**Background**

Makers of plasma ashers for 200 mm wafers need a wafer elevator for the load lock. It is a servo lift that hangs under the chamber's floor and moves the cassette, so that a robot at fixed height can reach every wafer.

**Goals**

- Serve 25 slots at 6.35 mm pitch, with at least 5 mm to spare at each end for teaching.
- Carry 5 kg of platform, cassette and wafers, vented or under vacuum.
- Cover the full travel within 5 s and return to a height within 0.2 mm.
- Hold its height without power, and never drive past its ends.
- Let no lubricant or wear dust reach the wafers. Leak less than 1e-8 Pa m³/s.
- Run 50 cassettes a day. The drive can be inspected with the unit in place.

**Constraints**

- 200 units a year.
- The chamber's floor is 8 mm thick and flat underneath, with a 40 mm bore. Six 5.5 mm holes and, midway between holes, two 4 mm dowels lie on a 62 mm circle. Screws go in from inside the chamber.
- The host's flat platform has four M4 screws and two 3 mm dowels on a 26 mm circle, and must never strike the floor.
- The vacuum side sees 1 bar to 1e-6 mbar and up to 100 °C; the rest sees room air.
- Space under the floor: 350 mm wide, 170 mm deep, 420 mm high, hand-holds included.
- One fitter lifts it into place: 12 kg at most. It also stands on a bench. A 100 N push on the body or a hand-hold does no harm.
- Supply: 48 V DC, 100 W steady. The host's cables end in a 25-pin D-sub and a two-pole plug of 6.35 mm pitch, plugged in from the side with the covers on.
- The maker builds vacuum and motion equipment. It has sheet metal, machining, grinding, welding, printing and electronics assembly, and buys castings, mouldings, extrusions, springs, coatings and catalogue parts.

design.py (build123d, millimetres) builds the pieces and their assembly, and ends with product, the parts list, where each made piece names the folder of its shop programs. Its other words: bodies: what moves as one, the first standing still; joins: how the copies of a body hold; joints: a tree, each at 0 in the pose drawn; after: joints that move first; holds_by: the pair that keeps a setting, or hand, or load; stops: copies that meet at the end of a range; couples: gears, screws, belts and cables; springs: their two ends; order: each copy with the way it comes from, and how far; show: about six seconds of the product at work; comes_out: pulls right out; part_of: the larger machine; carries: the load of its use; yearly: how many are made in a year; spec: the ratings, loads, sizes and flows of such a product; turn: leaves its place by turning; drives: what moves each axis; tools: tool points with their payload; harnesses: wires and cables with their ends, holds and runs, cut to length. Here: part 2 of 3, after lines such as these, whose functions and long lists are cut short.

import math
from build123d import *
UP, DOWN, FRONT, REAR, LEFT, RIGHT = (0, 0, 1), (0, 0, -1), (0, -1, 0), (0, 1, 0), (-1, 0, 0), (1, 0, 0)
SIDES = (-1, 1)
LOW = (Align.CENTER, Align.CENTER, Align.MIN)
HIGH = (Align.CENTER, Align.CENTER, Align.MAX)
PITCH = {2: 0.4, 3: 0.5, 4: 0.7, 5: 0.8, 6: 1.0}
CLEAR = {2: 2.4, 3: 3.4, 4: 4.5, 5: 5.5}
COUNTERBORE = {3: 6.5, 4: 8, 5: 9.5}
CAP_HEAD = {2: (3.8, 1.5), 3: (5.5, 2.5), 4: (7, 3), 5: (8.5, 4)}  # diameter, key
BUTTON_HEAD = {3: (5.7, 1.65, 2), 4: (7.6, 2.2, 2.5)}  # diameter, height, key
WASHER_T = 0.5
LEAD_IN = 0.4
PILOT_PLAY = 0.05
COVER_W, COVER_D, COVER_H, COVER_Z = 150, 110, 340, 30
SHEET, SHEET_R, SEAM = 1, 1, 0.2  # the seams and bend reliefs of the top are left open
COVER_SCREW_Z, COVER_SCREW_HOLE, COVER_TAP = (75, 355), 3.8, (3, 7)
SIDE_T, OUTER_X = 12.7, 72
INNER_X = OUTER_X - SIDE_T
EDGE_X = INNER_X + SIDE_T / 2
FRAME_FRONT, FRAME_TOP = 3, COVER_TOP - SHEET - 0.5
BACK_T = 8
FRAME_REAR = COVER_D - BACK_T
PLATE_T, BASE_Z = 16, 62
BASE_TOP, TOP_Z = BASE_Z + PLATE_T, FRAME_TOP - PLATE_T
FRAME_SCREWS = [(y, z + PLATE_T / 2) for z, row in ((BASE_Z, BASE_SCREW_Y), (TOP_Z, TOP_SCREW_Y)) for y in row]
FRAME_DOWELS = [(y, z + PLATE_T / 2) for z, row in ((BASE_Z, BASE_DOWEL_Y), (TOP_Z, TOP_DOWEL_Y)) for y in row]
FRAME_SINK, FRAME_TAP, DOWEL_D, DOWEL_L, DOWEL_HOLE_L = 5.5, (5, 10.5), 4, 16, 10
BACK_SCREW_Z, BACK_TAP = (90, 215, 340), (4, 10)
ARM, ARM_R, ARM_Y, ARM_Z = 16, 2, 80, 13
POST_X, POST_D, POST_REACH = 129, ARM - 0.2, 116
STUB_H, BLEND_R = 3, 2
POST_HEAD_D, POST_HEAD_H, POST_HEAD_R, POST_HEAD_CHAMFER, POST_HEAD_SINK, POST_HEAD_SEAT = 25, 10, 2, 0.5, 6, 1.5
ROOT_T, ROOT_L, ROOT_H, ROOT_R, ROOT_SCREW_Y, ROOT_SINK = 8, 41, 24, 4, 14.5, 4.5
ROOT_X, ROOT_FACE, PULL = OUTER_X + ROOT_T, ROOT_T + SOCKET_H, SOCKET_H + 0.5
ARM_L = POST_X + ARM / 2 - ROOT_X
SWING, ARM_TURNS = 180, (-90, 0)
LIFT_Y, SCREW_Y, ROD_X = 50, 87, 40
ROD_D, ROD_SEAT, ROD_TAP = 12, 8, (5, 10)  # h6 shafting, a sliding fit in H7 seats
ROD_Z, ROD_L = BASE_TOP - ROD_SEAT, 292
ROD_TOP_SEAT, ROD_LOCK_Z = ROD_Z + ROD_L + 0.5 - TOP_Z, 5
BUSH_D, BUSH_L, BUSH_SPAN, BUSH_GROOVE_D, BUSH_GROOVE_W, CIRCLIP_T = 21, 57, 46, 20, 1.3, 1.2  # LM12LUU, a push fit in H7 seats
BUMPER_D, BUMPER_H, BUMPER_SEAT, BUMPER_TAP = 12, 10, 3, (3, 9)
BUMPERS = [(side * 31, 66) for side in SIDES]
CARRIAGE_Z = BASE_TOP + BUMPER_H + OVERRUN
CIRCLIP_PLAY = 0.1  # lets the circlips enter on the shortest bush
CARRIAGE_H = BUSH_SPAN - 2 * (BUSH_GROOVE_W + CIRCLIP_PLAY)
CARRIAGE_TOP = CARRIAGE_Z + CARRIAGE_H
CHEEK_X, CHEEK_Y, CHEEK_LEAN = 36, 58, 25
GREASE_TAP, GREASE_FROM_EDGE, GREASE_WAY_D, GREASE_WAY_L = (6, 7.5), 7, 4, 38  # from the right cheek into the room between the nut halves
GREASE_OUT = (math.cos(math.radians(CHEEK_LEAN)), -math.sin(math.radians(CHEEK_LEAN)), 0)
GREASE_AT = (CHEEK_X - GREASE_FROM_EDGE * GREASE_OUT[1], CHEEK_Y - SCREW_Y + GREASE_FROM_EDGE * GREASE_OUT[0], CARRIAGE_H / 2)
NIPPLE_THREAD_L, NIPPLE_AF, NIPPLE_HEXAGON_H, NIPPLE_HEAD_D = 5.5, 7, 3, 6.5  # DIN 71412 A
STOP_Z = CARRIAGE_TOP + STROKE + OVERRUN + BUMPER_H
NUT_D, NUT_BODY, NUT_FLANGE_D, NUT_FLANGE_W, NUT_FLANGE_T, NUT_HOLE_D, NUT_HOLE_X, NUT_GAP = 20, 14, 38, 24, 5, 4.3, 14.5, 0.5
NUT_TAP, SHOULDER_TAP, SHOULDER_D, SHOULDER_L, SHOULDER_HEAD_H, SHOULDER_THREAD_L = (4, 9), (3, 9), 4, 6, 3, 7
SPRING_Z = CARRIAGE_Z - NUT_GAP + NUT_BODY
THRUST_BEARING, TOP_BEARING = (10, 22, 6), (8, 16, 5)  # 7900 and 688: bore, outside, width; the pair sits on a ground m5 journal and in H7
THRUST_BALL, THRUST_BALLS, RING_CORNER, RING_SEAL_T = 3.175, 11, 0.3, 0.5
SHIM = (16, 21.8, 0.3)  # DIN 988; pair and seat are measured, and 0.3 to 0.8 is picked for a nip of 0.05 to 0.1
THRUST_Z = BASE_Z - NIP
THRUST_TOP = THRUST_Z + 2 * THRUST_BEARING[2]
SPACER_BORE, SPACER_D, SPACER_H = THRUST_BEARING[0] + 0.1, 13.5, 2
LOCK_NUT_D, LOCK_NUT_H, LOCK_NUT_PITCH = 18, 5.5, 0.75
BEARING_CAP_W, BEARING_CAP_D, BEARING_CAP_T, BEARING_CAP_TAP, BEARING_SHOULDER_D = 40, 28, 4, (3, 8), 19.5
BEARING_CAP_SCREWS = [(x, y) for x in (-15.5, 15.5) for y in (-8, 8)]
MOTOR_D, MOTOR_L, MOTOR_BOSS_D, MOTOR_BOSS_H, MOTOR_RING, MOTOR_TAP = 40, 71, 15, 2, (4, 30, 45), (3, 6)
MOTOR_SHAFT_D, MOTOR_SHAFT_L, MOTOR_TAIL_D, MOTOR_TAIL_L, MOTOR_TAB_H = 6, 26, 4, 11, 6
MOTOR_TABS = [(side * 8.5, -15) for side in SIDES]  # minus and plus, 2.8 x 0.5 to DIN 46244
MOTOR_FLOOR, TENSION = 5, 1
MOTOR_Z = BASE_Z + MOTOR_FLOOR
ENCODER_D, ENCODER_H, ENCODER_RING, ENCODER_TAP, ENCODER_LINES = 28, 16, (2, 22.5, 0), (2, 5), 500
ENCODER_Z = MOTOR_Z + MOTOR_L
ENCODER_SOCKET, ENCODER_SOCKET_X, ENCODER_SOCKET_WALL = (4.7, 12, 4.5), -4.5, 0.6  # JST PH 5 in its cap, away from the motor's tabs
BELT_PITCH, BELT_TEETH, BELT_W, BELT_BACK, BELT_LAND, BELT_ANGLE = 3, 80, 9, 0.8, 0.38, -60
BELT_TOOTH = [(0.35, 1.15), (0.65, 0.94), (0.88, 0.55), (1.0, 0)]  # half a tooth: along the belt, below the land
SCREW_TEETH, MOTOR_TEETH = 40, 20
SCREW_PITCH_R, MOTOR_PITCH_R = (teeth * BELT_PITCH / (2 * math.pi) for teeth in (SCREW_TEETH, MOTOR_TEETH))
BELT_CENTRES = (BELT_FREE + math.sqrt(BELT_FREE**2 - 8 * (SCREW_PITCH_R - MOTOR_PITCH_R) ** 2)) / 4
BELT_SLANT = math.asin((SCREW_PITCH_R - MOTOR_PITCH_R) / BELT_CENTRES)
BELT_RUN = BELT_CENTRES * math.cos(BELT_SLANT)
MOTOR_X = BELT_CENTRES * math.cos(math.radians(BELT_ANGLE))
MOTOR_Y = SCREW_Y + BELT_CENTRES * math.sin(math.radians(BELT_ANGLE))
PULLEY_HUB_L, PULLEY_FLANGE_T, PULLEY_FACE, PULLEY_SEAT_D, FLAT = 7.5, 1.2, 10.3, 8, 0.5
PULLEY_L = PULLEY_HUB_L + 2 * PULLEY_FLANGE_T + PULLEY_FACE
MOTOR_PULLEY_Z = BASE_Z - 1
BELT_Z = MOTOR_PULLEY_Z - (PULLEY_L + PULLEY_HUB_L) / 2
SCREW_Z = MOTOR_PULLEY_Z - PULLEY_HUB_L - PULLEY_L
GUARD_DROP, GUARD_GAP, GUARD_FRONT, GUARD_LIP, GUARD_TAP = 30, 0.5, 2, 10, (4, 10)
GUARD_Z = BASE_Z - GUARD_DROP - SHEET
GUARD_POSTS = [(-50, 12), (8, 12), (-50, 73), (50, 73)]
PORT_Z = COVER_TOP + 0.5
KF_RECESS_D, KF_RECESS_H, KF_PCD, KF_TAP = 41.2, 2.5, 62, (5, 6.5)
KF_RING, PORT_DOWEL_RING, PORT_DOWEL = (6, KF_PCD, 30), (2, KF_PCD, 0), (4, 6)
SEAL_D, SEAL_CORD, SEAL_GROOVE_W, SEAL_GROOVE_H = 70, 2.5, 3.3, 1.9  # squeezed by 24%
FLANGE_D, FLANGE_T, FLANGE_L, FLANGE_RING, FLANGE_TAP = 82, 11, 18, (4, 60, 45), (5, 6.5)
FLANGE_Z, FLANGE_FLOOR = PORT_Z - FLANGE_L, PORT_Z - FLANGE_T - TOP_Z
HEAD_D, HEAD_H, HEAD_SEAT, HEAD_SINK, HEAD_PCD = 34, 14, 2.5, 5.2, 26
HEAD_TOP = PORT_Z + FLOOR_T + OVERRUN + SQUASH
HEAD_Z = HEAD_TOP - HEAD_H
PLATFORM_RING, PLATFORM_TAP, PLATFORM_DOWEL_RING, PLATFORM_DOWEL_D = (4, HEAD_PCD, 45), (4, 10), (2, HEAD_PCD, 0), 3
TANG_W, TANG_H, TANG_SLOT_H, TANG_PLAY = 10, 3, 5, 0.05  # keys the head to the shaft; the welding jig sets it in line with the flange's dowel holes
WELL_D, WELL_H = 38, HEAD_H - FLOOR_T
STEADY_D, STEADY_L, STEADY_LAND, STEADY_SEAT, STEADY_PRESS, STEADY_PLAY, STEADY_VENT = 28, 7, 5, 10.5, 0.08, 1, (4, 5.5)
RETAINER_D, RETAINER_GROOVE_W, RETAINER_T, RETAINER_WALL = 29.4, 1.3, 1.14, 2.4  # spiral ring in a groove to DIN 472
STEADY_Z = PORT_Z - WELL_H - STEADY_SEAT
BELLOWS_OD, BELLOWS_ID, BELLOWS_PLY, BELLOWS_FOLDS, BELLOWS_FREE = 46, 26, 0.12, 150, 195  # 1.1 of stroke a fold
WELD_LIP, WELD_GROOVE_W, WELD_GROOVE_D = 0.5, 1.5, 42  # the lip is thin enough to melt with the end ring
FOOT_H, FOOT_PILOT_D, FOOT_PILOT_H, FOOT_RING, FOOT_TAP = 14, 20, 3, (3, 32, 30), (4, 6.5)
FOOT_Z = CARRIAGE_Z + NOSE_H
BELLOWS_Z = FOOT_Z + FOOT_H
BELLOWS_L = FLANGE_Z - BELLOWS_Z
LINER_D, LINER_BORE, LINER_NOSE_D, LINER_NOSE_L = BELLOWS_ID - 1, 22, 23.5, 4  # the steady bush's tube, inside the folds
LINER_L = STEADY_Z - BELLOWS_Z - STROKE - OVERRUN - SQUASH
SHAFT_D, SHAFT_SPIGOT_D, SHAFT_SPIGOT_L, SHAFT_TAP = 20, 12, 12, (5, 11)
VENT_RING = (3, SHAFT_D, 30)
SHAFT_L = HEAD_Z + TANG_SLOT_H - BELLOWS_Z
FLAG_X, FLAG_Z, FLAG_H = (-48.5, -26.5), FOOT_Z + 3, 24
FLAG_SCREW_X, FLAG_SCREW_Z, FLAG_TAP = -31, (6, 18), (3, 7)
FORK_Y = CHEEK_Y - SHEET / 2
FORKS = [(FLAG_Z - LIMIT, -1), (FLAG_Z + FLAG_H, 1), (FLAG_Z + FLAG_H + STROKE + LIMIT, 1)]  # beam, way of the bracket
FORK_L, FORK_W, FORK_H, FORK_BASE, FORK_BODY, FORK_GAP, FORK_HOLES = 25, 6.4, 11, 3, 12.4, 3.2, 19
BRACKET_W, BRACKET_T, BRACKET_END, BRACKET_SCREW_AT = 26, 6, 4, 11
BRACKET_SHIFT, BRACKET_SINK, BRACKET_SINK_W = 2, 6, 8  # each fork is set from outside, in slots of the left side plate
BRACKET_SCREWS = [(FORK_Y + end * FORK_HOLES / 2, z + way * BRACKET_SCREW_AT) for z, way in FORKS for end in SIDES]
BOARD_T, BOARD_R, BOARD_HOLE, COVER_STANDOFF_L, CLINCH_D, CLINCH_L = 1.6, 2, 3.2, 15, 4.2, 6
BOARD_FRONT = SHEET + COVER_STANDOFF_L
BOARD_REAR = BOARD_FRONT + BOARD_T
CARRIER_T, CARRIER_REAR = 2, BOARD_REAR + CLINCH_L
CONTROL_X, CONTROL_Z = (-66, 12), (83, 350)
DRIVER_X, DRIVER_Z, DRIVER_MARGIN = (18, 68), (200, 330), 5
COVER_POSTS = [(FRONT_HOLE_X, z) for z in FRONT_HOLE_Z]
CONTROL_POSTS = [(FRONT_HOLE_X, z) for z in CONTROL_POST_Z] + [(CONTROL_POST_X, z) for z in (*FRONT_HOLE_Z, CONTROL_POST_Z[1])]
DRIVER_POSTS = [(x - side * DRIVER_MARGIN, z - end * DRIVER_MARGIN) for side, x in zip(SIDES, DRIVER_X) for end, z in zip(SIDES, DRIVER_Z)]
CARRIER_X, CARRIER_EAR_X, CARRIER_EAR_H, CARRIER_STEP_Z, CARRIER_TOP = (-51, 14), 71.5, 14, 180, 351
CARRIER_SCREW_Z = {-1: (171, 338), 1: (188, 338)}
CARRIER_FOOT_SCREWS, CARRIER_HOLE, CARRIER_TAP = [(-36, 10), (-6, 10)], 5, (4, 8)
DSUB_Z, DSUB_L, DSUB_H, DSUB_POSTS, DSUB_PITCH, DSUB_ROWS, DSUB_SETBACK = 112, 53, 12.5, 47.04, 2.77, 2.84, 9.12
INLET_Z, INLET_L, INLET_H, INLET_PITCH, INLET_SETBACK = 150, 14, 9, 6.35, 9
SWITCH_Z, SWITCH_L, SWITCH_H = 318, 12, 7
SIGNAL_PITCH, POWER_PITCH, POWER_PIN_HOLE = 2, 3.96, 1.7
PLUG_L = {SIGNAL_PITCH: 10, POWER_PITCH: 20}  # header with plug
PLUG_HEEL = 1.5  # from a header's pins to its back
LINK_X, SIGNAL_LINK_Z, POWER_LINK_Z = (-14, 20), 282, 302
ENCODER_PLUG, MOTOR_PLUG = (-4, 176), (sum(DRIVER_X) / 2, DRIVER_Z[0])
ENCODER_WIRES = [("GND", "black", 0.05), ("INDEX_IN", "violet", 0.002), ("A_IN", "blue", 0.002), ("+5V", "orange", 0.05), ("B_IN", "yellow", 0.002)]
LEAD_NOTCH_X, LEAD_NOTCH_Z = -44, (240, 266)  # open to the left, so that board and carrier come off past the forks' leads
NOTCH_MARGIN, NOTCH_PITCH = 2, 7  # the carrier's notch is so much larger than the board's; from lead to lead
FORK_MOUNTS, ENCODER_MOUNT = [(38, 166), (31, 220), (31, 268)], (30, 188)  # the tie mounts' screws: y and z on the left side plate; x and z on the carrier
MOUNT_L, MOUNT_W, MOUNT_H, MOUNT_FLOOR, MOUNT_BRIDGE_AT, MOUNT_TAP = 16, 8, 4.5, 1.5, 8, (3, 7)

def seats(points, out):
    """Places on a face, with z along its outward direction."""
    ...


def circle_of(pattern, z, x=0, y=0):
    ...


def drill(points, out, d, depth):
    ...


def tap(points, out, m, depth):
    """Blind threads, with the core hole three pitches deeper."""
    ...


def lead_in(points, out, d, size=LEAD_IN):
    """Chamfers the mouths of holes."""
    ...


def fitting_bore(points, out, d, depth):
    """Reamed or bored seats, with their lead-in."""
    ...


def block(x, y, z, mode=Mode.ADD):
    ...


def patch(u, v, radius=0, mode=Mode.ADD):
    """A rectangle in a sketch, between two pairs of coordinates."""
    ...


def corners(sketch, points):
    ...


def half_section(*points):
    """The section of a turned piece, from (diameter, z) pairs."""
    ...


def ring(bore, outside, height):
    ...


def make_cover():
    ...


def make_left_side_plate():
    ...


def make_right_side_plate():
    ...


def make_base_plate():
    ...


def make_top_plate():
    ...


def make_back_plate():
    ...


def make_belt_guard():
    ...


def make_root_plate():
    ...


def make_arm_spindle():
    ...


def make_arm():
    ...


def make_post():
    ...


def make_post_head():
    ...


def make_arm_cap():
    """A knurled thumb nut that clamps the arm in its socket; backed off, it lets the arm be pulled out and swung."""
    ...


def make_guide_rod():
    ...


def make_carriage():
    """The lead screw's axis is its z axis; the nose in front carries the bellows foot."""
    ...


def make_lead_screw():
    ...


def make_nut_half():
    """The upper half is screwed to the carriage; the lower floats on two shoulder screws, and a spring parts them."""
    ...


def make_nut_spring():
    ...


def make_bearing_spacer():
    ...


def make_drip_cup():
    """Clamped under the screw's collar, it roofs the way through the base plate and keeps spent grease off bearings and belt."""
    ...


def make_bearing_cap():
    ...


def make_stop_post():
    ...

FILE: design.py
# ---------------------------------------------------------------- vacuum feedthrough


def make_port_flange():
    neck, well, rim = FLANGE_L - FLANGE_T, FLANGE_L - WELL_H, FLANGE_D - PILOT_PLAY
    with BuildPart() as flange:
        revolve(half_section(
            (BELLOWS_ID, 0), (BELLOWS_OD, 0), (BELLOWS_OD, WELD_LIP), (WELD_GROOVE_D, WELD_LIP), (WELD_GROOVE_D, WELD_LIP + WELD_GROOVE_W),
            (BELLOWS_OD, WELD_LIP + WELD_GROOVE_W), (BELLOWS_OD, neck), (rim - 2 * LEAD_IN, neck), (rim, neck + LEAD_IN),
            (rim, FLANGE_L - LEAD_IN), (rim - 2 * LEAD_IN, FLANGE_L), (BELLOWS_ID, FLANGE_L)), Axis.Z)
        with BuildSketch(Plane.XY.offset(FLANGE_L)):  # the O-ring's groove
            Circle(SEAL_D / 2 + SEAL_GROOVE_W)
            Circle(SEAL_D / 2, mode=Mode.SUBTRACT)
        extrude(amount=-SEAL_GROOVE_H, mode=Mode.SUBTRACT)
        drill([(0, 0, FLANGE_L)], UP, KF_RECESS_D, KF_RECESS_H)  # takes a KF40 centring ring, ISO 2861
        drill([(0, 0, FLANGE_L)], UP, WELL_D, WELL_H)  # the lift head dips in here
        fitting_bore([(0, 0, well)], UP, STEADY_D, STEADY_SEAT)
        with Locations((0, 0, well - STEADY_SEAT + STEADY_L)):
            Cylinder(RETAINER_D / 2, RETAINER_GROOVE_W, align=LOW, mode=Mode.SUBTRACT)
        tap(circle_of(KF_RING, FLANGE_L), UP, *KF_TAP)
        fitting_bore(circle_of(PORT_DOWEL_RING, FLANGE_L), UP, *PORT_DOWEL)
        tap(circle_of(FLANGE_RING, neck), DOWN, *FLANGE_TAP)  # blind, from the air side
    return flange.part


def make_bellows():
    """The room that its edge-welded rings take"""
    return ring(BELLOWS_ID, BELLOWS_OD, BELLOWS_L)


def make_bellows_foot():
    """Its pilot and underside are cut true to the lift shaft after that is welded in."""
    pilot, lip = FOOT_PILOT_D - PILOT_PLAY, FOOT_H - WELD_LIP
    with BuildPart() as foot:
        revolve(half_section(
            (SHAFT_SPIGOT_D, -FOOT_PILOT_H), (pilot - 2 * LEAD_IN, -FOOT_PILOT_H), (pilot, LEAD_IN - FOOT_PILOT_H), (pilot, 0),
            (BELLOWS_OD, 0), (BELLOWS_OD, lip - WELD_GROOVE_W), (WELD_GROOVE_D, lip - WELD_GROOVE_W), (WELD_GROOVE_D, lip), (BELLOWS_OD, lip),
            (BELLOWS_OD, FOOT_H), (SHAFT_SPIGOT_D, FOOT_H)), Axis.Z)
        lead_in([(0, 0, FOOT_H)], UP, SHAFT_SPIGOT_D)
        tap(circle_of(FOOT_RING, 0), DOWN, *FOOT_TAP)  # blind, from the air side
    return foot.part


def make_lift_shaft():
    spigot = SHAFT_SPIGOT_D - 0.03
    with BuildPart() as shaft:
        revolve(half_section(
            (0, -SHAFT_SPIGOT_L), (spigot - 2 * LEAD_IN, -SHAFT_SPIGOT_L), (spigot, LEAD_IN - SHAFT_SPIGOT_L), (spigot, 0),
            (SHAFT_D, 0), (SHAFT_D, SHAFT_L - LEAD_IN), (SHAFT_D - 2 * LEAD_IN, SHAFT_L), (0, SHAFT_L)), Axis.Z)
        tap([(0, 0, SHAFT_L)], UP, *SHAFT_TAP)  # pumped through its vented screw
        for side in SIDES:
            block((-SHAFT_D, SHAFT_D), (side * (TANG_W - TANG_PLAY) / 2, side * SHAFT_D), (SHAFT_L - TANG_H, SHAFT_L), Mode.SUBTRACT)
    return shaft.part


def make_steady_bush():
    """The shaft runs clear in it, and leans on it only when it is pushed aside.
    The closing folds gather on its tube, so that the free rest of the bellows is too short to buckle, and none touches the shaft."""
    seat = STEADY_D + STEADY_PRESS
    with BuildPart() as bush:
        revolve(half_section(
            (0, -LINER_L), (LINER_NOSE_D, -LINER_L), (LINER_D, LINER_NOSE_L - LINER_L), (LINER_D, 0), (seat - 2 * LEAD_IN, 0), (seat, LEAD_IN),
            (seat, STEADY_L - LEAD_IN), (seat - 2 * LEAD_IN, STEADY_L), (0, STEADY_L)), Axis.Z)
        drill([(0, 0, -LINER_L)], DOWN, LINER_BORE, LINER_L + STEADY_L - STEADY_LAND)
        fitting_bore([(0, 0, STEADY_L)], UP, SHAFT_D + STEADY_PLAY, STEADY_L)
        drill(circle_of(VENT_RING, STEADY_L), UP, *STEADY_VENT)  # the bellows is pumped through these grooves
    return bush.part


def make_lift_head():
    with BuildPart() as head:
        Cylinder(HEAD_D / 2, HEAD_H, align=LOW)
        chamfer(head.edges().filter_by(GeomType.CIRCLE), LEAD_IN)
        drill([(0, 0, 0)], DOWN, SHAFT_D + PILOT_PLAY, HEAD_SEAT)
        Box(2 * HEAD_D, TANG_W, TANG_SLOT_H, align=LOW, mode=Mode.SUBTRACT)
        drill([(0, 0, HEAD_H)], UP, CLEAR[5], HEAD_H)
        drill([(0, 0, HEAD_H)], UP, COUNTERBORE[5], HEAD_SINK)
        drill(circle_of(PLATFORM_RING, HEAD_H), UP, *PLATFORM_TAP)
        drill(circle_of(PLATFORM_RING, HEAD_H), UP, PLATFORM_TAP[0] - PITCH[PLATFORM_TAP[0]], HEAD_H)  # the core holes go through, and trap no air
        drill(circle_of(PLATFORM_DOWEL_RING, HEAD_H), UP, PLATFORM_DOWEL_D, HEAD_H)
    return head.part


# ---------------------------------------------------------------- sensing and boards


def make_flag():
    with BuildPart() as flag:
        with BuildSketch():
            patch([x - FLAG_SCREW_X for x in FLAG_X], (0, FLAG_H), 0.5)
        extrude(amount=SHEET)
        drill([(0, z, 0) for z in FLAG_SCREW_Z], DOWN, CLEAR[3], SHEET)
    return flag.part


def make_fork_bracket():
    with BuildPart() as bracket:
        with BuildSketch():
            patch((-BRACKET_W / 2, BRACKET_W / 2), (-BRACKET_END, BRACKET_SCREW_AT + BRACKET_END), 2)
        extrude(amount=BRACKET_T)
        drill([(end * FORK_HOLES / 2, y, 0) for y in (0, BRACKET_SCREW_AT) for end in SIDES], DOWN, 3, BRACKET_T)  # M3 through
    return bracket.part


def lead_notch(margin=0):
    """The way of the forks' leads to the front, in the frame's x and z."""
    with BuildSketch() as notch:
        patch((-OUTER_X, LEAD_NOTCH_X + margin), [z + end * margin for end, z in zip(SIDES, LEAD_NOTCH_Z)])
    return notch.sketch


def carrier_web():
    """The carrier's upright part with its holes, in the frame's x and z."""
    with BuildSketch() as web:
        patch(CARRIER_X, (BASE_TOP + 2 * CARRIER_T, CARRIER_TOP))
        patch((CARRIER_X[0], CARRIER_EAR_X), (CARRIER_STEP_Z, CARRIER_TOP))
        for z in CARRIER_SCREW_Z[-1]:
            patch((-CARRIER_EAR_X, 0), [z + way * CARRIER_EAR_H / 2 for way in SIDES])
        add(lead_notch(NOTCH_MARGIN), mode=Mode.SUBTRACT)
        fillet(web.vertices().sort_by(Axis.Y)[2:], 2)
        with Locations(*COVER_POSTS, *CONTROL_POSTS, *DRIVER_POSTS, ENCODER_MOUNT):
            Circle(CLINCH_D / 2, mode=Mode.SUBTRACT)
        with Locations(*[(side * EDGE_X, z) for side in SIDES for z in CARRIER_SCREW_Z[side]]):
            Circle(CARRIER_HOLE / 2, mode=Mode.SUBTRACT)
    return web.sketch


def make_board_carrier():
    """Its rear face lies on y = 0 and its foot on z = 0."""
    bend = 2 * CARRIER_T
    with BuildPart() as carrier:
        extrude(Plane.XZ * Pos(0, -BASE_TOP) * carrier_web(), CARRIER_T)
        with BuildSketch(Plane.YZ.offset(CARRIER_X[0])) as foot:
            patch((FRAME_FRONT - CARRIER_REAR, 0), (0, 2 * bend))
            fillet(corners(foot, [(0, 0)]), bend)
            patch((-CARRIER_REAR, -CARRIER_T), (CARRIER_T, 4 * bend), CARRIER_T, Mode.SUBTRACT)
        extrude(amount=CARRIER_X[1] - CARRIER_X[0])
        drill([(x, y - CARRIER_REAR, 0) for x, y in CARRIER_FOOT_SCREWS], DOWN, CARRIER_HOLE, CARRIER_T)
    return carrier.part


def plug_pins(poles, pitch, mouth, angle):
    """The pins of a side-entry header whose wires leave its mouth at this angle from x toward z."""
    cos, sin, back = math.cos(math.radians(angle)), math.sin(math.radians(angle)), PLUG_L[pitch] - PLUG_HEEL
    row = [(k - (poles - 1) / 2) * pitch for k in range(poles)]
    return [(mouth[0] - back * cos - aside * sin, mouth[1] - back * sin + aside * cos) for aside in row]


def board(x, z, posts, power_pins, notch=None):
    """Seen from the front, with its origin at the lower left corner."""
    with BuildPart() as part:
        with BuildSketch() as outline:
            patch((0, x[1] - x[0]), (0, z[1] - z[0]))
            if notch:
                add(Pos(-x[0], -z[0]) * notch, mode=Mode.SUBTRACT)
            fillet(outline.vertices(), BOARD_R)
        extrude(amount=BOARD_T)
        for places, d in ((posts, BOARD_HOLE), (power_pins, POWER_PIN_HOLE)):
            drill([(u - x[0], v - z[0], 0) for u, v in places], DOWN, d, BOARD_T)
    return part.part


def make_control_board():
    board_locks = [(CONTROL_X[0] + DSUB_SETBACK, DSUB_Z + end * DSUB_POSTS / 2) for end in SIDES]
    inlet = [(CONTROL_X[0] + INLET_SETBACK, INLET_Z + pole * INLET_PITCH / 2) for pole in SIDES]
    link = plug_pins(2, POWER_PITCH, (LINK_X[0], POWER_LINK_Z), 0)
    return board(CONTROL_X, CONTROL_Z, COVER_POSTS + CONTROL_POSTS + board_locks, inlet + link, lead_notch())


def make_driver_board():
    link, motor = plug_pins(2, POWER_PITCH, (LINK_X[1], POWER_LINK_Z), 180), plug_pins(2, POWER_PITCH, MOTOR_PLUG, -90)
    return board(DRIVER_X, DRIVER_Z, DRIVER_POSTS, link + motor)


# ---------------------------------------------------------------- bought units


def make_motor_case():
    with BuildPart() as case:
        Cylinder(MOTOR_D / 2, MOTOR_L, align=LOW)
        chamfer(case.edges().filter_by(GeomType.CIRCLE), 0.5)
        Cylinder(MOTOR_BOSS_D / 2, MOTOR_BOSS_H, align=HIGH)
        Hole(MOTOR_SHAFT_D / 2 + 0.02)
        with Locations(*[(x, y, MOTOR_L) for x, y in MOTOR_TABS]):
            Box(2.8, 0.5, MOTOR_TAB_H, align=LOW)
        drill(circle_of(MOTOR_RING, 0), DOWN, *MOTOR_TAP)
        drill(circle_of(ENCODER_RING, MOTOR_L), UP, *ENCODER_TAP)
    return case.part


def make_motor_shaft():
    with BuildPart() as shaft:
        revolve(half_section(
            (0, -MOTOR_SHAFT_L), (MOTOR_SHAFT_D - 2 * LEAD_IN, -MOTOR_SHAFT_L), (MOTOR_SHAFT_D, LEAD_IN - MOTOR_SHAFT_L),
            (MOTOR_SHAFT_D, MOTOR_L), (MOTOR_TAIL_D, MOTOR_L), (MOTOR_TAIL_D, MOTOR_L + MOTOR_TAIL_L), (0, MOTOR_L + MOTOR_TAIL_L)), Axis.Z)
        block((MOTOR_SHAFT_D / 2 - FLAT, MOTOR_SHAFT_D), (-MOTOR_SHAFT_D, MOTOR_SHAFT_D), (-MOTOR_SHAFT_L, -MOTOR_FLOOR), Mode.SUBTRACT)
    return shaft.part


def make_encoder():
    across, along, deep = ENCODER_SOCKET
    with BuildPart() as encoder:
        Cylinder(ENCODER_D / 2, ENCODER_H, align=LOW)
        chamfer(encoder.edges().sort_by(Axis.Z)[-1], 0.5)
        drill([(0, 0, 0)], DOWN, 18, ENCODER_H - 3)
        drill(circle_of(ENCODER_RING, 0), DOWN, CLEAR[2], ENCODER_H)
        with Locations((ENCODER_SOCKET_X, 0, ENCODER_H)):
            Box(across + 2 * ENCODER_SOCKET_WALL, along + 2 * ENCODER_SOCKET_WALL, deep, align=LOW)
            Box(*ENCODER_SOCKET, align=LOW, mode=Mode.SUBTRACT)
            with GridLocations(0, SIGNAL_PITCH, 1, len(ENCODER_WIRES)):
                Box(0.5, 0.5, deep - 1, align=LOW)
    return encoder.part


def make_code_wheel():
    with BuildPart() as wheel:
        revolve(half_section((MOTOR_TAIL_D, 3), (17, 3), (17, 3.6), (8, 3.6), (8, 10), (MOTOR_TAIL_D, 10)), Axis.Z)
    return wheel.part


def pulley(teeth, flange_d, hub_d, bore, m):
    """HTD 3M; the hub's end lies on z = 0, with set screws along x and y."""
    tip = teeth * BELT_PITCH / (2 * math.pi) - BELT_LAND
    with BuildSketch() as groove:
        Polygon((0.3, 1), (-1.28, 0.92), (-1.28, -0.92), (0.3, -1), align=None)
        fillet(groove.vertices().sort_by(Axis.X)[:2], 0.88)
    with BuildPart() as part:
        with BuildSketch(Plane.XY.offset(PULLEY_HUB_L + PULLEY_FLANGE_T)):
            Circle(tip)
            with PolarLocations(tip, teeth):
                add(groove.sketch, mode=Mode.SUBTRACT)
        extrude(amount=PULLEY_FACE)
        with Locations((0, 0, PULLEY_HUB_L), (0, 0, PULLEY_L - PULLEY_FLANGE_T)):
            Cylinder(flange_d / 2, PULLEY_FLANGE_T, align=LOW)
        Cylinder(hub_d / 2, PULLEY_HUB_L, align=LOW)
        Hole(bore / 2)
        drill([(hub_d / 2, 0, PULLEY_HUB_L / 2)], RIGHT, m, hub_d / 2)
        drill([(0, hub_d / 2, PULLEY_HUB_L / 2)], REAR, m, hub_d / 2)
    return part.part


def make_motor_pulley():
    return pulley(MOTOR_TEETH, 23, 14, MOTOR_SHAFT_D, 3)


def make_screw_pulley():
    return pulley(SCREW_TEETH, 42, 26, PULLEY_SEAT_D, 4)


def belt_point(along, out):
    """The point so far along the belt, clockwise from where it leaves the screw's pulley, and so far outside its pitch line."""
    sin, cos, wrap = math.sin(BELT_SLANT), math.cos(BELT_SLANT), MOTOR_PITCH_R * (math.pi - 2 * BELT_SLANT)
    large, small = SCREW_PITCH_R + out, MOTOR_PITCH_R + out
    if along < BELT_RUN:
        return large * sin + along * cos, large * cos - along * sin
    if along < BELT_RUN + wrap:
        turn = math.pi / 2 - BELT_SLANT - (along - BELT_RUN) / MOTOR_PITCH_R
        return BELT_CENTRES + small * math.cos(turn), small * math.sin(turn)
    along -= BELT_RUN + wrap
    if along < BELT_RUN:
        return BELT_CENTRES + small * sin - along * cos, -small * cos - along * sin
    turn = BELT_SLANT - math.pi / 2 - (along - BELT_RUN) / SCREW_PITCH_R
    return large * math.cos(turn), large * math.sin(turn)


def mesh_angle(tooth, centre):
    """The turn of a pulley that puts a groove under that tooth of the belt."""
    x, y = belt_point((tooth + 0.5) * BELT_PITCH, 0)
    return BELT_ANGLE + math.degrees(math.atan2(y, x - centre))


def make_belt():
    tooth = [(-u, depth) for u, depth in BELT_TOOTH[::-1]] + BELT_TOOTH
    leaves, meets = belt_point(0, BELT_BACK), belt_point(BELT_RUN, BELT_BACK)
    with BuildPart() as belt:
        with BuildSketch(Plane.XY.offset(-BELT_W / 2)):
            with BuildLine():
                Line(leaves, meets)
                ThreePointArc(meets, (BELT_CENTRES + MOTOR_PITCH_R + BELT_BACK, 0), (meets[0], -meets[1]))
                Line((meets[0], -meets[1]), (leaves[0], -leaves[1]))
                ThreePointArc((leaves[0], -leaves[1]), (-SCREW_PITCH_R - BELT_BACK, 0), leaves)
            make_face()
            inside = [belt_point((k + 0.5) * BELT_PITCH + u, -BELT_LAND - depth) for k in range(BELT_TEETH) for u, depth in tooth]
            Polygon(*inside[::-1], align=None, mode=Mode.SUBTRACT)
        extrude(amount=BELT_W, dir=UP)
    return belt.part


def make_ball_bush():
    with BuildPart() as bush:
        Cylinder(BUSH_D / 2, BUSH_L, align=LOW)
        chamfer(bush.edges().filter_by(GeomType.CIRCLE), LEAD_IN)
        with Locations(*[(0, 0, (BUSH_L + end * (BUSH_SPAN - BUSH_GROOVE_W)) / 2) for end in SIDES]):
            Cylinder(BUSH_D, BUSH_GROOVE_W, mode=Mode.SUBTRACT)
            Cylinder(BUSH_GROOVE_D / 2, BUSH_GROOVE_W)
        for end, out in ((0, DOWN), (BUSH_L, UP)):  # the seals lie a little inside the sleeve
            drill([(0, 0, end)], out, 17.4, 0.63)
        Hole(ROD_D / 2 + 0.02)
    return bush.part


def make_circlip():
    inner, lug, back, gap = BUSH_GROOVE_D / 2, 4.1, 2.7, 3.6
    with BuildPart() as clip:
        with BuildSketch():
            with Locations((0, 0.2 * back)):
                Circle(inner + 0.8 * back)
            patch((-gap / 2 - lug, gap / 2 + lug), (-2 * inner, 0))
            Circle(inner + lug, mode=Mode.INTERSECT)
            Circle(inner, mode=Mode.SUBTRACT)
            patch((-gap / 2, gap / 2), (-2 * inner, 0), mode=Mode.SUBTRACT)
            with Locations(*[(side * (gap + lug) / 2, -inner - 1.5) for side in SIDES]):
                Circle(1, mode=Mode.SUBTRACT)
        extrude(amount=CIRCLIP_T)
    return clip.part


def make_retaining_ring():
    """Two turns of flat wire, drawn as one ring with the notch that it is prised out by"""
    with BuildPart() as clip:
        with BuildSketch():
            Circle(RETAINER_D / 2)
            Circle(RETAINER_D / 2 - RETAINER_WALL, mode=Mode.SUBTRACT)
            with Locations((RETAINER_D / 2, 0)):
                Circle(RETAINER_WALL / 2, mode=Mode.SUBTRACT)
        extrude(amount=RETAINER_T)
    return clip.part


def make_port_seal():
    with BuildPart() as seal:
        Torus((SEAL_D + SEAL_CORD) / 2, SEAL_CORD / 2)
    return seal.part


def bearing_rings(bore, outside, width):
    land = bore + 0.32 * (outside - bore)
    return ring(bore, land, width), ring(land + 0.5, outside, width)


def thrust_rings():
    """An angular contact bearing with its back on z = 0; balls and cage go with the inner ring, the seals with the outer."""
    inside, outside, width = THRUST_BEARING
    pitch = (inside + outside) / 2
    land, lip, back, front = (pitch + share * THRUST_BALL for share in (-0.6, -0.5, 0.4, 0.94))
    with BuildPart() as inner:
        revolve(half_section((inside, 0), (land, 0), (land, width), (inside, width)), Axis.Z)
        chamfer(inner.edges().filter_by(GeomType.CIRCLE).group_by(SortBy.RADIUS)[0], RING_CORNER)
        with BuildSketch(Plane.XZ), Locations((pitch / 2, width / 2)):
            Rectangle(0.24 * THRUST_BALL, 0.66 * width)
        revolve(axis=Axis.Z)
        with Locations((0, 0, width / 2)), PolarLocations(pitch / 2, THRUST_BALLS):
            Sphere(THRUST_BALL / 2)
    with BuildPart() as outer:
        revolve(half_section((back, 0), (outside, 0), (outside, width), (front, width), (front, width / 2), (back, width / 2)), Axis.Z)
        with Locations((0, 0, width / 2)):
            Torus(pitch / 2, 0.51 * THRUST_BALL, mode=Mode.SUBTRACT)
        for z in (RING_CORNER, width - RING_CORNER - RING_SEAL_T):
            revolve(half_section((lip, z), (front, z), (front, z + RING_SEAL_T), (lip, z + RING_SEAL_T)), Axis.Z)
        chamfer(outer.edges().filter_by(GeomType.CIRCLE).group_by(SortBy.RADIUS)[-1], RING_CORNER)
    return inner.part, outer.part


def make_grease_nipple():
    m, foot, neck, tip = GREASE_TAP[0], NIPPLE_HEXAGON_H, 4.9, NIPPLE_HEXAGON_H + 7.5
    with BuildPart() as nipple:
        Cylinder(m / 2, NIPPLE_THREAD_L, align=HIGH)
        chamfer(nipple.edges().sort_by(Axis.Z)[0], m / 10)
        extrude(hexagon(NIPPLE_AF, turn=30), foot)
        revolve(half_section(
            (0, foot), (m, foot), (neck, foot + 1.4), (neck, foot + 2.8), (NIPPLE_HEAD_D, foot + 3.8), (NIPPLE_HEAD_D, foot + 4.9), (3.2, tip), (0, tip)), Axis.Z)
        drill([(0, 0, -NIPPLE_THREAD_L)], DOWN, 2.5, NIPPLE_THREAD_L + foot)
        drill([(0, 0, tip)], UP, 2, 0.5)
        with Locations((0, 0, tip)):  # the ball that closes it
            Sphere(0.9, align=HIGH)
    return nipple.part

def make_bumper():
    with BuildPart() as bumper:
        Cone(BUMPER_D / 2, BUMPER_D / 2 - 0.5, BUMPER_H, align=LOW)
        Hole(CLEAR[3] / 2)
        drill([(0, 0, BUMPER_H)], UP, COUNTERBORE[3], BUMPER_H - BUMPER_SEAT)
    return bumper.part


def make_optical_fork():
    with BuildPart() as fork:
        with BuildSketch():
            RectangleRounded(FORK_L, FORK_W, 1.5)
        extrude(amount=FORK_BASE)
        Box(FORK_BODY, FORK_W, FORK_H, align=LOW)
        block((-FORK_GAP / 2, FORK_GAP / 2), (-FORK_W, FORK_W), (FORK_BASE, FORK_H), Mode.SUBTRACT)
        drill([(end * FORK_HOLES / 2, 0, 0) for end in SIDES], DOWN, 3.2, FORK_BASE)
    return fork.part


def make_signal_connector():
    """Right-angle D-sub 25; it stands on z = 0 and looks to -x over the board's edge at x = 0."""
    face = Plane(origin=(-1, 0, DSUB_H / 2), x_dir=(0, 1, 0), z_dir=LEFT)
    with BuildPart() as connector:
        block((-1, 12.5), (-DSUB_L / 2, DSUB_L / 2), (0, DSUB_H))
        with BuildSketch(face) as shell:
            Trapezoid(40.5, 9.2, 80)
            fillet(shell.vertices(), 2.5)
            offset(amount=-0.4, mode=Mode.SUBTRACT)
        extrude(amount=6)
        with BuildSketch(face):
            for count, row in ((13, -1), (12, 1)):
                with Locations((0, row * DSUB_ROWS / 2)), GridLocations(DSUB_PITCH, 0, count, 1):
                    Circle(0.5)
            with GridLocations(DSUB_POSTS, 0, 2, 1):  # jack posts, 4-40 UNC
                RegularPolygon(2.4, 6, major_radius=False, rotation=30)
                Circle(1.4, mode=Mode.SUBTRACT)
        extrude(amount=5)
        with Locations(*[(DSUB_SETBACK, end * DSUB_POSTS / 2, 0) for end in SIDES]):  # board locks, soldered in
            Cylinder(1.5, BOARD_T + 1.5, align=HIGH)
    return connector.part


def make_power_inlet():
    poles = [(-6, way * INLET_PITCH / 2, INLET_H / 2) for way in SIDES]
    with BuildPart() as inlet:
        block((-6, 12), (-INLET_L / 2, INLET_L / 2), (0, INLET_H))
        chamfer(inlet.edges().filter_by(Axis.X).group_by(Axis.Z)[-1], 1)
        drill(poles, LEFT, 5.2, 10)
        with Locations(*seats([(x + 2, y, z) for x, y, z in poles], RIGHT)):
            Cylinder(1.05, 9, align=LOW)
    return inlet.part


def make_address_switch():
    with BuildPart() as switch:
        block((0, 10), (-SWITCH_L / 2, SWITCH_L / 2), (0, SWITCH_H))
        with Locations((-1, 0, SWITCH_H / 2)), GridLocations(0, 2.54, 1, 4):
            Box(2, 1.4, 1.6)
    return switch.part


def make_tie_mount():
    """The leads lie along x, over its screw and on its bridge; the tie passes under the bridge."""
    bridge_l, bridge_w, slot_l, slot_h = 7, 4, 3.5, 1.6
    with BuildPart() as mount:
        with BuildSketch():
            patch((-MOUNT_W / 2, MOUNT_L - MOUNT_W / 2), (-MOUNT_W / 2, MOUNT_W / 2), 1.5)
        extrude(amount=MOUNT_FLOOR)
        with Locations((MOUNT_BRIDGE_AT, 0, MOUNT_FLOOR)):
            Box(bridge_l, bridge_w, MOUNT_H - MOUNT_FLOOR, align=LOW)
            Box(slot_l, bridge_w, slot_h, align=LOW, mode=Mode.SUBTRACT)
        Hole(CLEAR[3] / 2)
    return mount.part


# ---------------------------------------------------------------- standard fasteners


def hexagon(across, z=0, turn=0):
    with BuildSketch(Plane.XY.offset(z)) as outline:
        RegularPolygon(across / 2, 6, major_radius=False, rotation=turn)
    return outline.sketch


def shank(m, length):
    return [(0, -length), (0.76 * m, -length), (m, 0.12 * m - length)]


def cap_screw(m, length, vent=0):
    head, key = CAP_HEAD[m]
    with BuildPart() as screw:
        revolve(half_section(*shank(m, length), (m, 0), (head, 0), (head, 0.9 * m), (0.9 * head, m), (0, m)), Axis.Z)
        extrude(hexagon(key, m), -0.55 * m, mode=Mode.SUBTRACT)
        if vent:
            Hole(vent / 2)
    return screw.part


def button_screw(m, length):
    head, high, key = BUTTON_HEAD[m]
    with BuildPart() as screw:
        with BuildSketch(Plane.XZ):
            with BuildLine():
                rim, crown = (head / 2, 0.15 * high), (0.6 * key, high)
                Polyline(crown, (0, high), *[(d / 2, z) for d, z in shank(m, length)], (m / 2, 0), (head / 2, 0), rim)
                RadiusArc(rim, crown, -0.6 * head)
            make_face()
        revolve(axis=Axis.Z)
        extrude(hexagon(key, high), -0.6 * high, mode=Mode.SUBTRACT)
    return screw.part


def countersunk_screw(m, length):
    with BuildPart() as screw:
        revolve(half_section(*shank(m, length), (m, -0.62 * m), (2.24 * m, 0), (0, 0)), Axis.Z)
        extrude(hexagon(BUTTON_HEAD[m][2]), -0.44 * m, mode=Mode.SUBTRACT)
    return screw.part


def set_screw(m, length):
    with BuildPart() as screw:
        revolve(half_section(*shank(m, length), (m, 0), (0, 0)), Axis.Z)
        extrude(hexagon(m / 2), -0.4 * length, mode=Mode.SUBTRACT)
    return screw.part


def make_shoulder_screw():
    head, top, neck = 7, SHOULDER_L + SHOULDER_HEAD_H, 2.2
    with BuildPart() as screw:
        revolve(half_section(
            *shank(3, SHOULDER_THREAD_L), (3, -1.5), (neck, -1.5), (neck, 0), (SHOULDER_D, 0), (SHOULDER_D, SHOULDER_L - 1),
            (0.94 * SHOULDER_D, SHOULDER_L - 1), (0.94 * SHOULDER_D, SHOULDER_L), (head, SHOULDER_L), (head, top - 0.3), (head - 0.6, top), (0, top)), Axis.Z)
        extrude(hexagon(2, top), -1.5, mode=Mode.SUBTRACT)
    return screw.part


def dowel(d, length):
    with BuildPart() as pin:
        Cylinder(d / 2, length, align=LOW)
        chamfer(pin.edges().filter_by(GeomType.CIRCLE), d / 10)
    return pin.part


def make_lock_nut():
    """Its ground face lies on z = 0; three brass-tipped screws lock it on the thread."""
    slot_w, slot_depth, screw_d, key = 3, 1.5, 3, 1.5
    with BuildPart() as nut:
        Cylinder(LOCK_NUT_D / 2, LOCK_NUT_H, align=LOW)
        chamfer(nut.edges().filter_by(GeomType.CIRCLE), LEAD_IN)
        Hole(THRUST_BEARING[0] / 2)
        with PolarLocations(LOCK_NUT_D / 2, 3, 60):
            Box(2 * slot_depth, slot_w, LOCK_NUT_H, align=LOW, mode=Mode.SUBTRACT)
        with PolarLocations(LOCK_NUT_D / 2, 3), Locations(Pos(0, 0, LOCK_NUT_H / 2) * Rot(Y=90)):
            Cylinder(screw_d / 2, 0.5, align=HIGH, mode=Mode.SUBTRACT)
            Cylinder(key / 2, 2, align=HIGH, mode=Mode.SUBTRACT)
    return nut.part


def make_clinch_nut():
    with BuildPart() as nut:
        Cylinder(6.3 / 2, 1.5, align=LOW)
        Cylinder(CLINCH_D / 2, 0.9, align=HIGH)
        Hole(3 / 2)
    return nut.part


def standoff(m, length):
    """Male-female; stud and thread are two diameters long."""
    across, neck, relief = CAP_HEAD[m][0], m - 1.3 * PITCH[m], 1.5 * PITCH[m]
    with BuildPart() as part:
        Cylinder(0.59 * across, length, align=LOW)
        chamfer(part.edges().filter_by(GeomType.CIRCLE), 0.08 * across)
        extrude(hexagon(across, turn=30), length, mode=Mode.INTERSECT)
        revolve(half_section(*shank(m, 2 * m), (m, -relief), (neck, -relief), (neck, 0), (0, 0)), Axis.Z)
        drill([(0, 0, length)], UP, m, 2 * m)
    return part.part


# ---------------------------------------------------------------- places

SCREW_TURN = mesh_angle(BELT_TEETH - 1, 0)
MOTOR_TURN = mesh_angle(math.ceil(BELT_RUN / BELT_PITCH), BELT_CENTRES)


def heading(degrees):
    return math.cos(math.radians(degrees)), math.sin(math.radians(degrees)), 0


def on_board(x, z):
    return Plane(origin=(x, BOARD_FRONT, z), x_dir=RIGHT, z_dir=FRONT).location


def behind_board(x, z):
    return Plane(origin=(x, BOARD_REAR, z), x_dir=RIGHT, z_dir=REAR).location


def on_left_plate(y, z, way=1):
    return Plane(origin=(-INNER_X, y, z), x_dir=(0, way, 0), z_dir=RIGHT).location


def hub_seats(hub, bore, length):
    """One set screw bears on the shaft's flat, the other on its round."""
    flat = seats([(bore / 2 - FLAT + length, 0, PULLEY_HUB_L / 2)], RIGHT)
    return [hub * place for place in flat + seats([(0, bore / 2 + length, PULLEY_HUB_L / 2)], REAR)]


def each(places, piece):
    return [place * piece for place in places]


if __name__ == "__main__":
    facing_front, along_x, upside_down = Rot(X=90), Rot(Y=90), Rot(X=180)
    roots = [Pos(-OUTER_X, ARM_Y, ARM_Z) * Rot(Z=180), Pos(OUTER_X, ARM_Y, ARM_Z)]
    arms = [root * Pos(ROOT_T, 0, 0) * Rot(X=swung) for root, swung in zip(roots, ARM_TURNS)]
    posts = [arm * Pos(ARM_L - ARM / 2, 0, 0) for arm in arms]
    screw_at = Pos(0, SCREW_Y, SCREW_Z) * Rot(Z=SCREW_TURN)
    motor_at = Pos(MOTOR_X, MOTOR_Y, MOTOR_Z)
    rotor_at = motor_at * Rot(Z=MOTOR_TURN)
    motor_pulley_at = rotor_at * Pos(0, 0, MOTOR_PULLEY_Z - MOTOR_Z) * upside_down
    motor_screws = seats(circle_of(MOTOR_RING, BASE_Z, MOTOR_X, MOTOR_Y), DOWN)
    thrust_at = [Pos(0, SCREW_Y, THRUST_Z + THRUST_BEARING[2]) * Rot(X=turn) for turn in (180, 0)]  # back to back, preloaded by the lock nut
    thrust_inner, thrust_outer = thrust_rings()
    top_inner, top_outer = bearing_rings(*TOP_BEARING)
    bumpers = seats([(x, y, BASE_TOP) for x, y in BUMPERS], UP) + seats([(x, y, STOP_Z) for x, y in BUMPERS], DOWN)
    brackets = [on_left_plate(FORK_Y, z, way) for z, way in FORKS]
    bracket_screws = seats([(BRACKET_SINK - OUTER_X, y, z) for y, z in BRACKET_SCREWS], LEFT)
    carrier_screws = seats([(side * EDGE_X, CARRIER_REAR - CARRIER_T, z) for side in SIDES for z in CARRIER_SCREW_Z[side]], FRONT)
    carrier_screws += seats([(x, y, BASE_TOP + CARRIER_T) for x, y in CARRIER_FOOT_SCREWS], UP)
    encoder_mount_at = Pos(ENCODER_MOUNT[0], CARRIER_REAR - CARRIER_T, ENCODER_MOUNT[1]) * facing_front * Rot(Z=180)
    tie_mounts = [on_left_plate(y, z) * Rot(Z=90) for y, z in FORK_MOUNTS] + [encoder_mount_at]
    washer = ring(3.2, 7, WASHER_T)

    assembly = Compound(children=[
        Pos(0, 0, COVER_Z) * make_cover(),  # Cover-1
        *each([p for s in SIDES for p in seats([(s * COVER_W / 2, COVER_D - BACK_T / 2, z) for z in COVER_SCREW_Z], (s, 0, 0))], button_screw(3, 6)),  # Cover screw
        Pos(-INNER_X, 0, 0) * make_left_side_plate(),  # Left side plate-1
        Pos(INNER_X, 0, 0) * make_right_side_plate(),  # Right side plate-1
        Pos(0, 0, BASE_Z) * make_base_plate(),  # Base plate-1
        Pos(0, 0, TOP_Z) * make_top_plate(),  # Top plate-1
        *each([p for s in SIDES for p in seats([(s * (OUTER_X - FRAME_SINK), y, z) for y, z in FRAME_SCREWS], (s, 0, 0))], cap_screw(5, 16)),  # Frame screw
        *each([p for s in SIDES for p in seats([(s * (INNER_X - DOWEL_L / 2), y, z) for y, z in FRAME_DOWELS], (s, 0, 0))], dowel(DOWEL_D, DOWEL_L)),  # Frame dowel
        Pos(0, FRAME_REAR, BASE_Z) * make_back_plate(),  # Back plate-1
        *each(seats([(s * EDGE_X, COVER_D, z) for s in SIDES for z in BACK_SCREW_Z], REAR), countersunk_screw(4, 16)),  # Back screw
        Pos(0, 0, GUARD_Z) * make_belt_guard(),  # Belt guard-1
        *each(seats([(x, y, BASE_Z) for x, y in GUARD_POSTS], DOWN), standoff(4, GUARD_DROP)),  # Guard standoff
        *each(seats([(x, y, GUARD_Z) for x, y in GUARD_POSTS], DOWN), button_screw(4, 6)),  # Guard screw

        *each(roots, make_root_plate()),  # Root plate
        *each([root * Pos(ROOT_FACE - ROOT_SINK, way * ROOT_SCREW_Y, 0) * along_x for root in roots for way in SIDES], cap_screw(4, 16)),  # Root screw
        *each([root * along_x for root in roots], make_arm_spindle()),  # Arm spindle
        *each(arms, make_arm()),  # Arm
        *each([root * Pos(ROOT_T + ARM_L, 0, 0) * along_x for root in roots], make_arm_cap()),  # Arm cap
        *each([post * Pos(0, 0, ARM / 2 + STUB_H) for post in posts], make_post()),  # Post
        *each([post * Pos(0, 0, POST_REACH - POST_HEAD_H) for post in posts], make_post_head()),  # Post head
        *each([post * Pos(0, 0, POST_REACH - POST_HEAD_SINK) for post in posts], cap_screw(4, 12)),  # Post screw

        *each([Pos(s * ROD_X, SCREW_Y, ROD_Z) for s in SIDES], make_guide_rod()),  # Guide rod
        *each(seats([(s * ROD_X, SCREW_Y, BASE_Z) for s in SIDES], DOWN), cap_screw(5, 16)),  # Rod screw
        *each(seats([(s * ROD_X, SCREW_Y + ROD_D / 2 + 8, TOP_Z + ROD_LOCK_Z) for s in SIDES], REAR), set_screw(4, 8)),  # Rod set screw
        Pos(0, SCREW_Y, CARRIAGE_Z) * make_carriage(),  # Carriage-1
        Pos(0, SCREW_Y, CARRIAGE_Z) * seats([GREASE_AT], GREASE_OUT)[0] * make_grease_nipple(),  # Grease nipple-1
        *each([Pos(s * ROD_X, SCREW_Y, CARRIAGE_Z + (CARRIAGE_H - BUSH_L) / 2) for s in SIDES], make_ball_bush()),  # Ball bush
        *each([Pos(s * ROD_X, SCREW_Y, z) for z in (CARRIAGE_Z - CIRCLIP_PLAY - CIRCLIP_T, CARRIAGE_TOP + CIRCLIP_PLAY) for s in SIDES], make_circlip()),  # Circlip
        *each([Pos(x, y, STOP_Z) for x, y in BUMPERS], make_stop_post()),  # Stop post
        *each(bumpers, make_bumper()),  # Bumper
        *each([place * Pos(0, 0, BUMPER_SEAT) for place in bumpers], cap_screw(3, 10)),  # Bumper screw

        screw_at * make_lead_screw(),  # Lead screw-1
        *each([Pos(0, SCREW_Y, CARRIAGE_TOP) * upside_down, Pos(0, SCREW_Y, CARRIAGE_Z - NUT_GAP)], make_nut_half()),  # Nut half
        Pos(0, SCREW_Y, SPRING_Z) * make_nut_spring(),  # Nut spring-1
        *each([Pos(s * NUT_HOLE_X, SCREW_Y, CARRIAGE_TOP + NUT_FLANGE_T) for s in SIDES], cap_screw(4, 12)),  # Nut screw
        *each(seats([(s * NUT_HOLE_X, SCREW_Y, CARRIAGE_Z) for s in SIDES], DOWN), make_shoulder_screw()),  # Shoulder screw
        Pos(0, SCREW_Y, THRUST_TOP) * make_drip_cup(),  # Drip cup-1
        Pos(0, SCREW_Y, THRUST_TOP) * ring(*SHIM),  # Bearing shim-1
        *each(thrust_at, thrust_inner),  # Fixed bearing inner
        *each(thrust_at, thrust_outer),  # Fixed bearing outer
        Pos(0, SCREW_Y, TOP_Z) * top_inner,  # Top bearing inner-1
        Pos(0, SCREW_Y, TOP_Z) * top_outer,  # Top bearing outer-1
        Pos(0, SCREW_Y, THRUST_Z - SPACER_H) * make_bearing_spacer(),  # Bearing spacer-1
        Pos(0, SCREW_Y, THRUST_Z - SPACER_H) * upside_down * make_lock_nut(),  # Lock nut-1
        Pos(0, SCREW_Y, THRUST_Z - BEARING_CAP_T) * make_bearing_cap(),  # Bearing cap-1
        *each(seats([(x, SCREW_Y + y, THRUST_Z - BEARING_CAP_T) for x, y in BEARING_CAP_SCREWS], DOWN), cap_screw(3, 10)),  # Bearing cap screw

        motor_at * make_motor_case(),  # Motor case-1
        rotor_at * make_motor_shaft(),  # Motor shaft-1
        *each(motor_screws, washer),  # Motor washer
        *each([place * Pos(0, 0, WASHER_T) for place in motor_screws], cap_screw(3, 10)),  # Motor screw
        motor_at * Pos(0, 0, MOTOR_L) * make_encoder(),  # Encoder-1
        rotor_at * Pos(0, 0, MOTOR_L) * make_code_wheel(),  # Code wheel-1
        *each(seats(circle_of(ENCODER_RING, ENCODER_Z + ENCODER_H, MOTOR_X, MOTOR_Y), UP), cap_screw(2, 20)),  # Encoder screw
        motor_pulley_at * make_motor_pulley(),  # Motor pulley-1
        *each(hub_seats(motor_pulley_at, MOTOR_SHAFT_D, 4), set_screw(3, 4)),  # Motor pulley set screw
        screw_at * make_screw_pulley(),  # Screw pulley-1
        *each(hub_seats(screw_at, PULLEY_SEAT_D, 8), set_screw(4, 8)),  # Screw pulley set screw
        Pos(0, SCREW_Y, BELT_Z) * Rot(Z=BELT_ANGLE) * make_belt(),  # Belt-1

        Pos(0, LIFT_Y, FLANGE_Z) * make_port_flange(),  # Port flange-1
        Pos(0, LIFT_Y, PORT_Z - SEAL_GROOVE_H + SEAL_CORD / 2) * make_port_seal(),  # Port seal-1
        *each(seats(circle_of(FLANGE_RING, TOP_Z, y=LIFT_Y), DOWN), cap_screw(5, 12)),  # Flange screw
        Pos(0, LIFT_Y, STEADY_Z) * make_steady_bush(),  # Steady bush-1
        Pos(0, LIFT_Y, STEADY_Z + STEADY_L) * make_retaining_ring(),  # Retaining ring-1
        Pos(0, LIFT_Y, BELLOWS_Z) * make_bellows(),  # Bellows-1
        Pos(0, LIFT_Y, FOOT_Z) * make_bellows_foot(),  # Bellows foot-1
        *each(seats(circle_of(FOOT_RING, CARRIAGE_Z, y=LIFT_Y), DOWN), cap_screw(4, 20)),  # Foot screw
        Pos(0, LIFT_Y, BELLOWS_Z) * make_lift_shaft(),  # Lift shaft-1
        Pos(0, LIFT_Y, HEAD_Z) * make_lift_head(),  # Lift head-1
        Pos(0, LIFT_Y, HEAD_TOP - HEAD_SINK) * cap_screw(5, 12, vent=1.2),  # Vented screw-1

        Pos(FLAG_SCREW_X, CHEEK_Y, FLAG_Z) * facing_front * make_flag(),  # Flag-1
        *each(seats([(FLAG_SCREW_X, CHEEK_Y - SHEET, FLAG_Z + z) for z in FLAG_SCREW_Z], FRONT), button_screw(3, 6)),  # Flag screw
        *each(brackets, make_fork_bracket()),  # Fork bracket
        *each(bracket_screws, washer),  # Bracket washer
        *each([place * Pos(0, 0, WASHER_T) for place in bracket_screws], cap_screw(3, 12)),  # Bracket screw
        *each([place * Pos(0, 0, BRACKET_T) for place in brackets], make_optical_fork()),  # Optical fork
        *each([place * Pos(end * FORK_HOLES / 2, 0, BRACKET_T + FORK_BASE) for place in brackets for end in SIDES], cap_screw(3, 8)),  # Fork screw

        Pos(0, CARRIER_REAR, BASE_TOP) * make_board_carrier(),  # Board carrier-1
        *each(carrier_screws, button_screw(4, 8)),  # Carrier screw
        *each(seats([(x, CARRIER_REAR, z) for x, z in COVER_POSTS + CONTROL_POSTS + DRIVER_POSTS], FRONT), ring(3, CLINCH_D, CLINCH_L)),  # Clinch standoff
        Pos(CONTROL_X[0], BOARD_REAR, CONTROL_Z[0]) * facing_front * make_control_board(),  # Control board-1
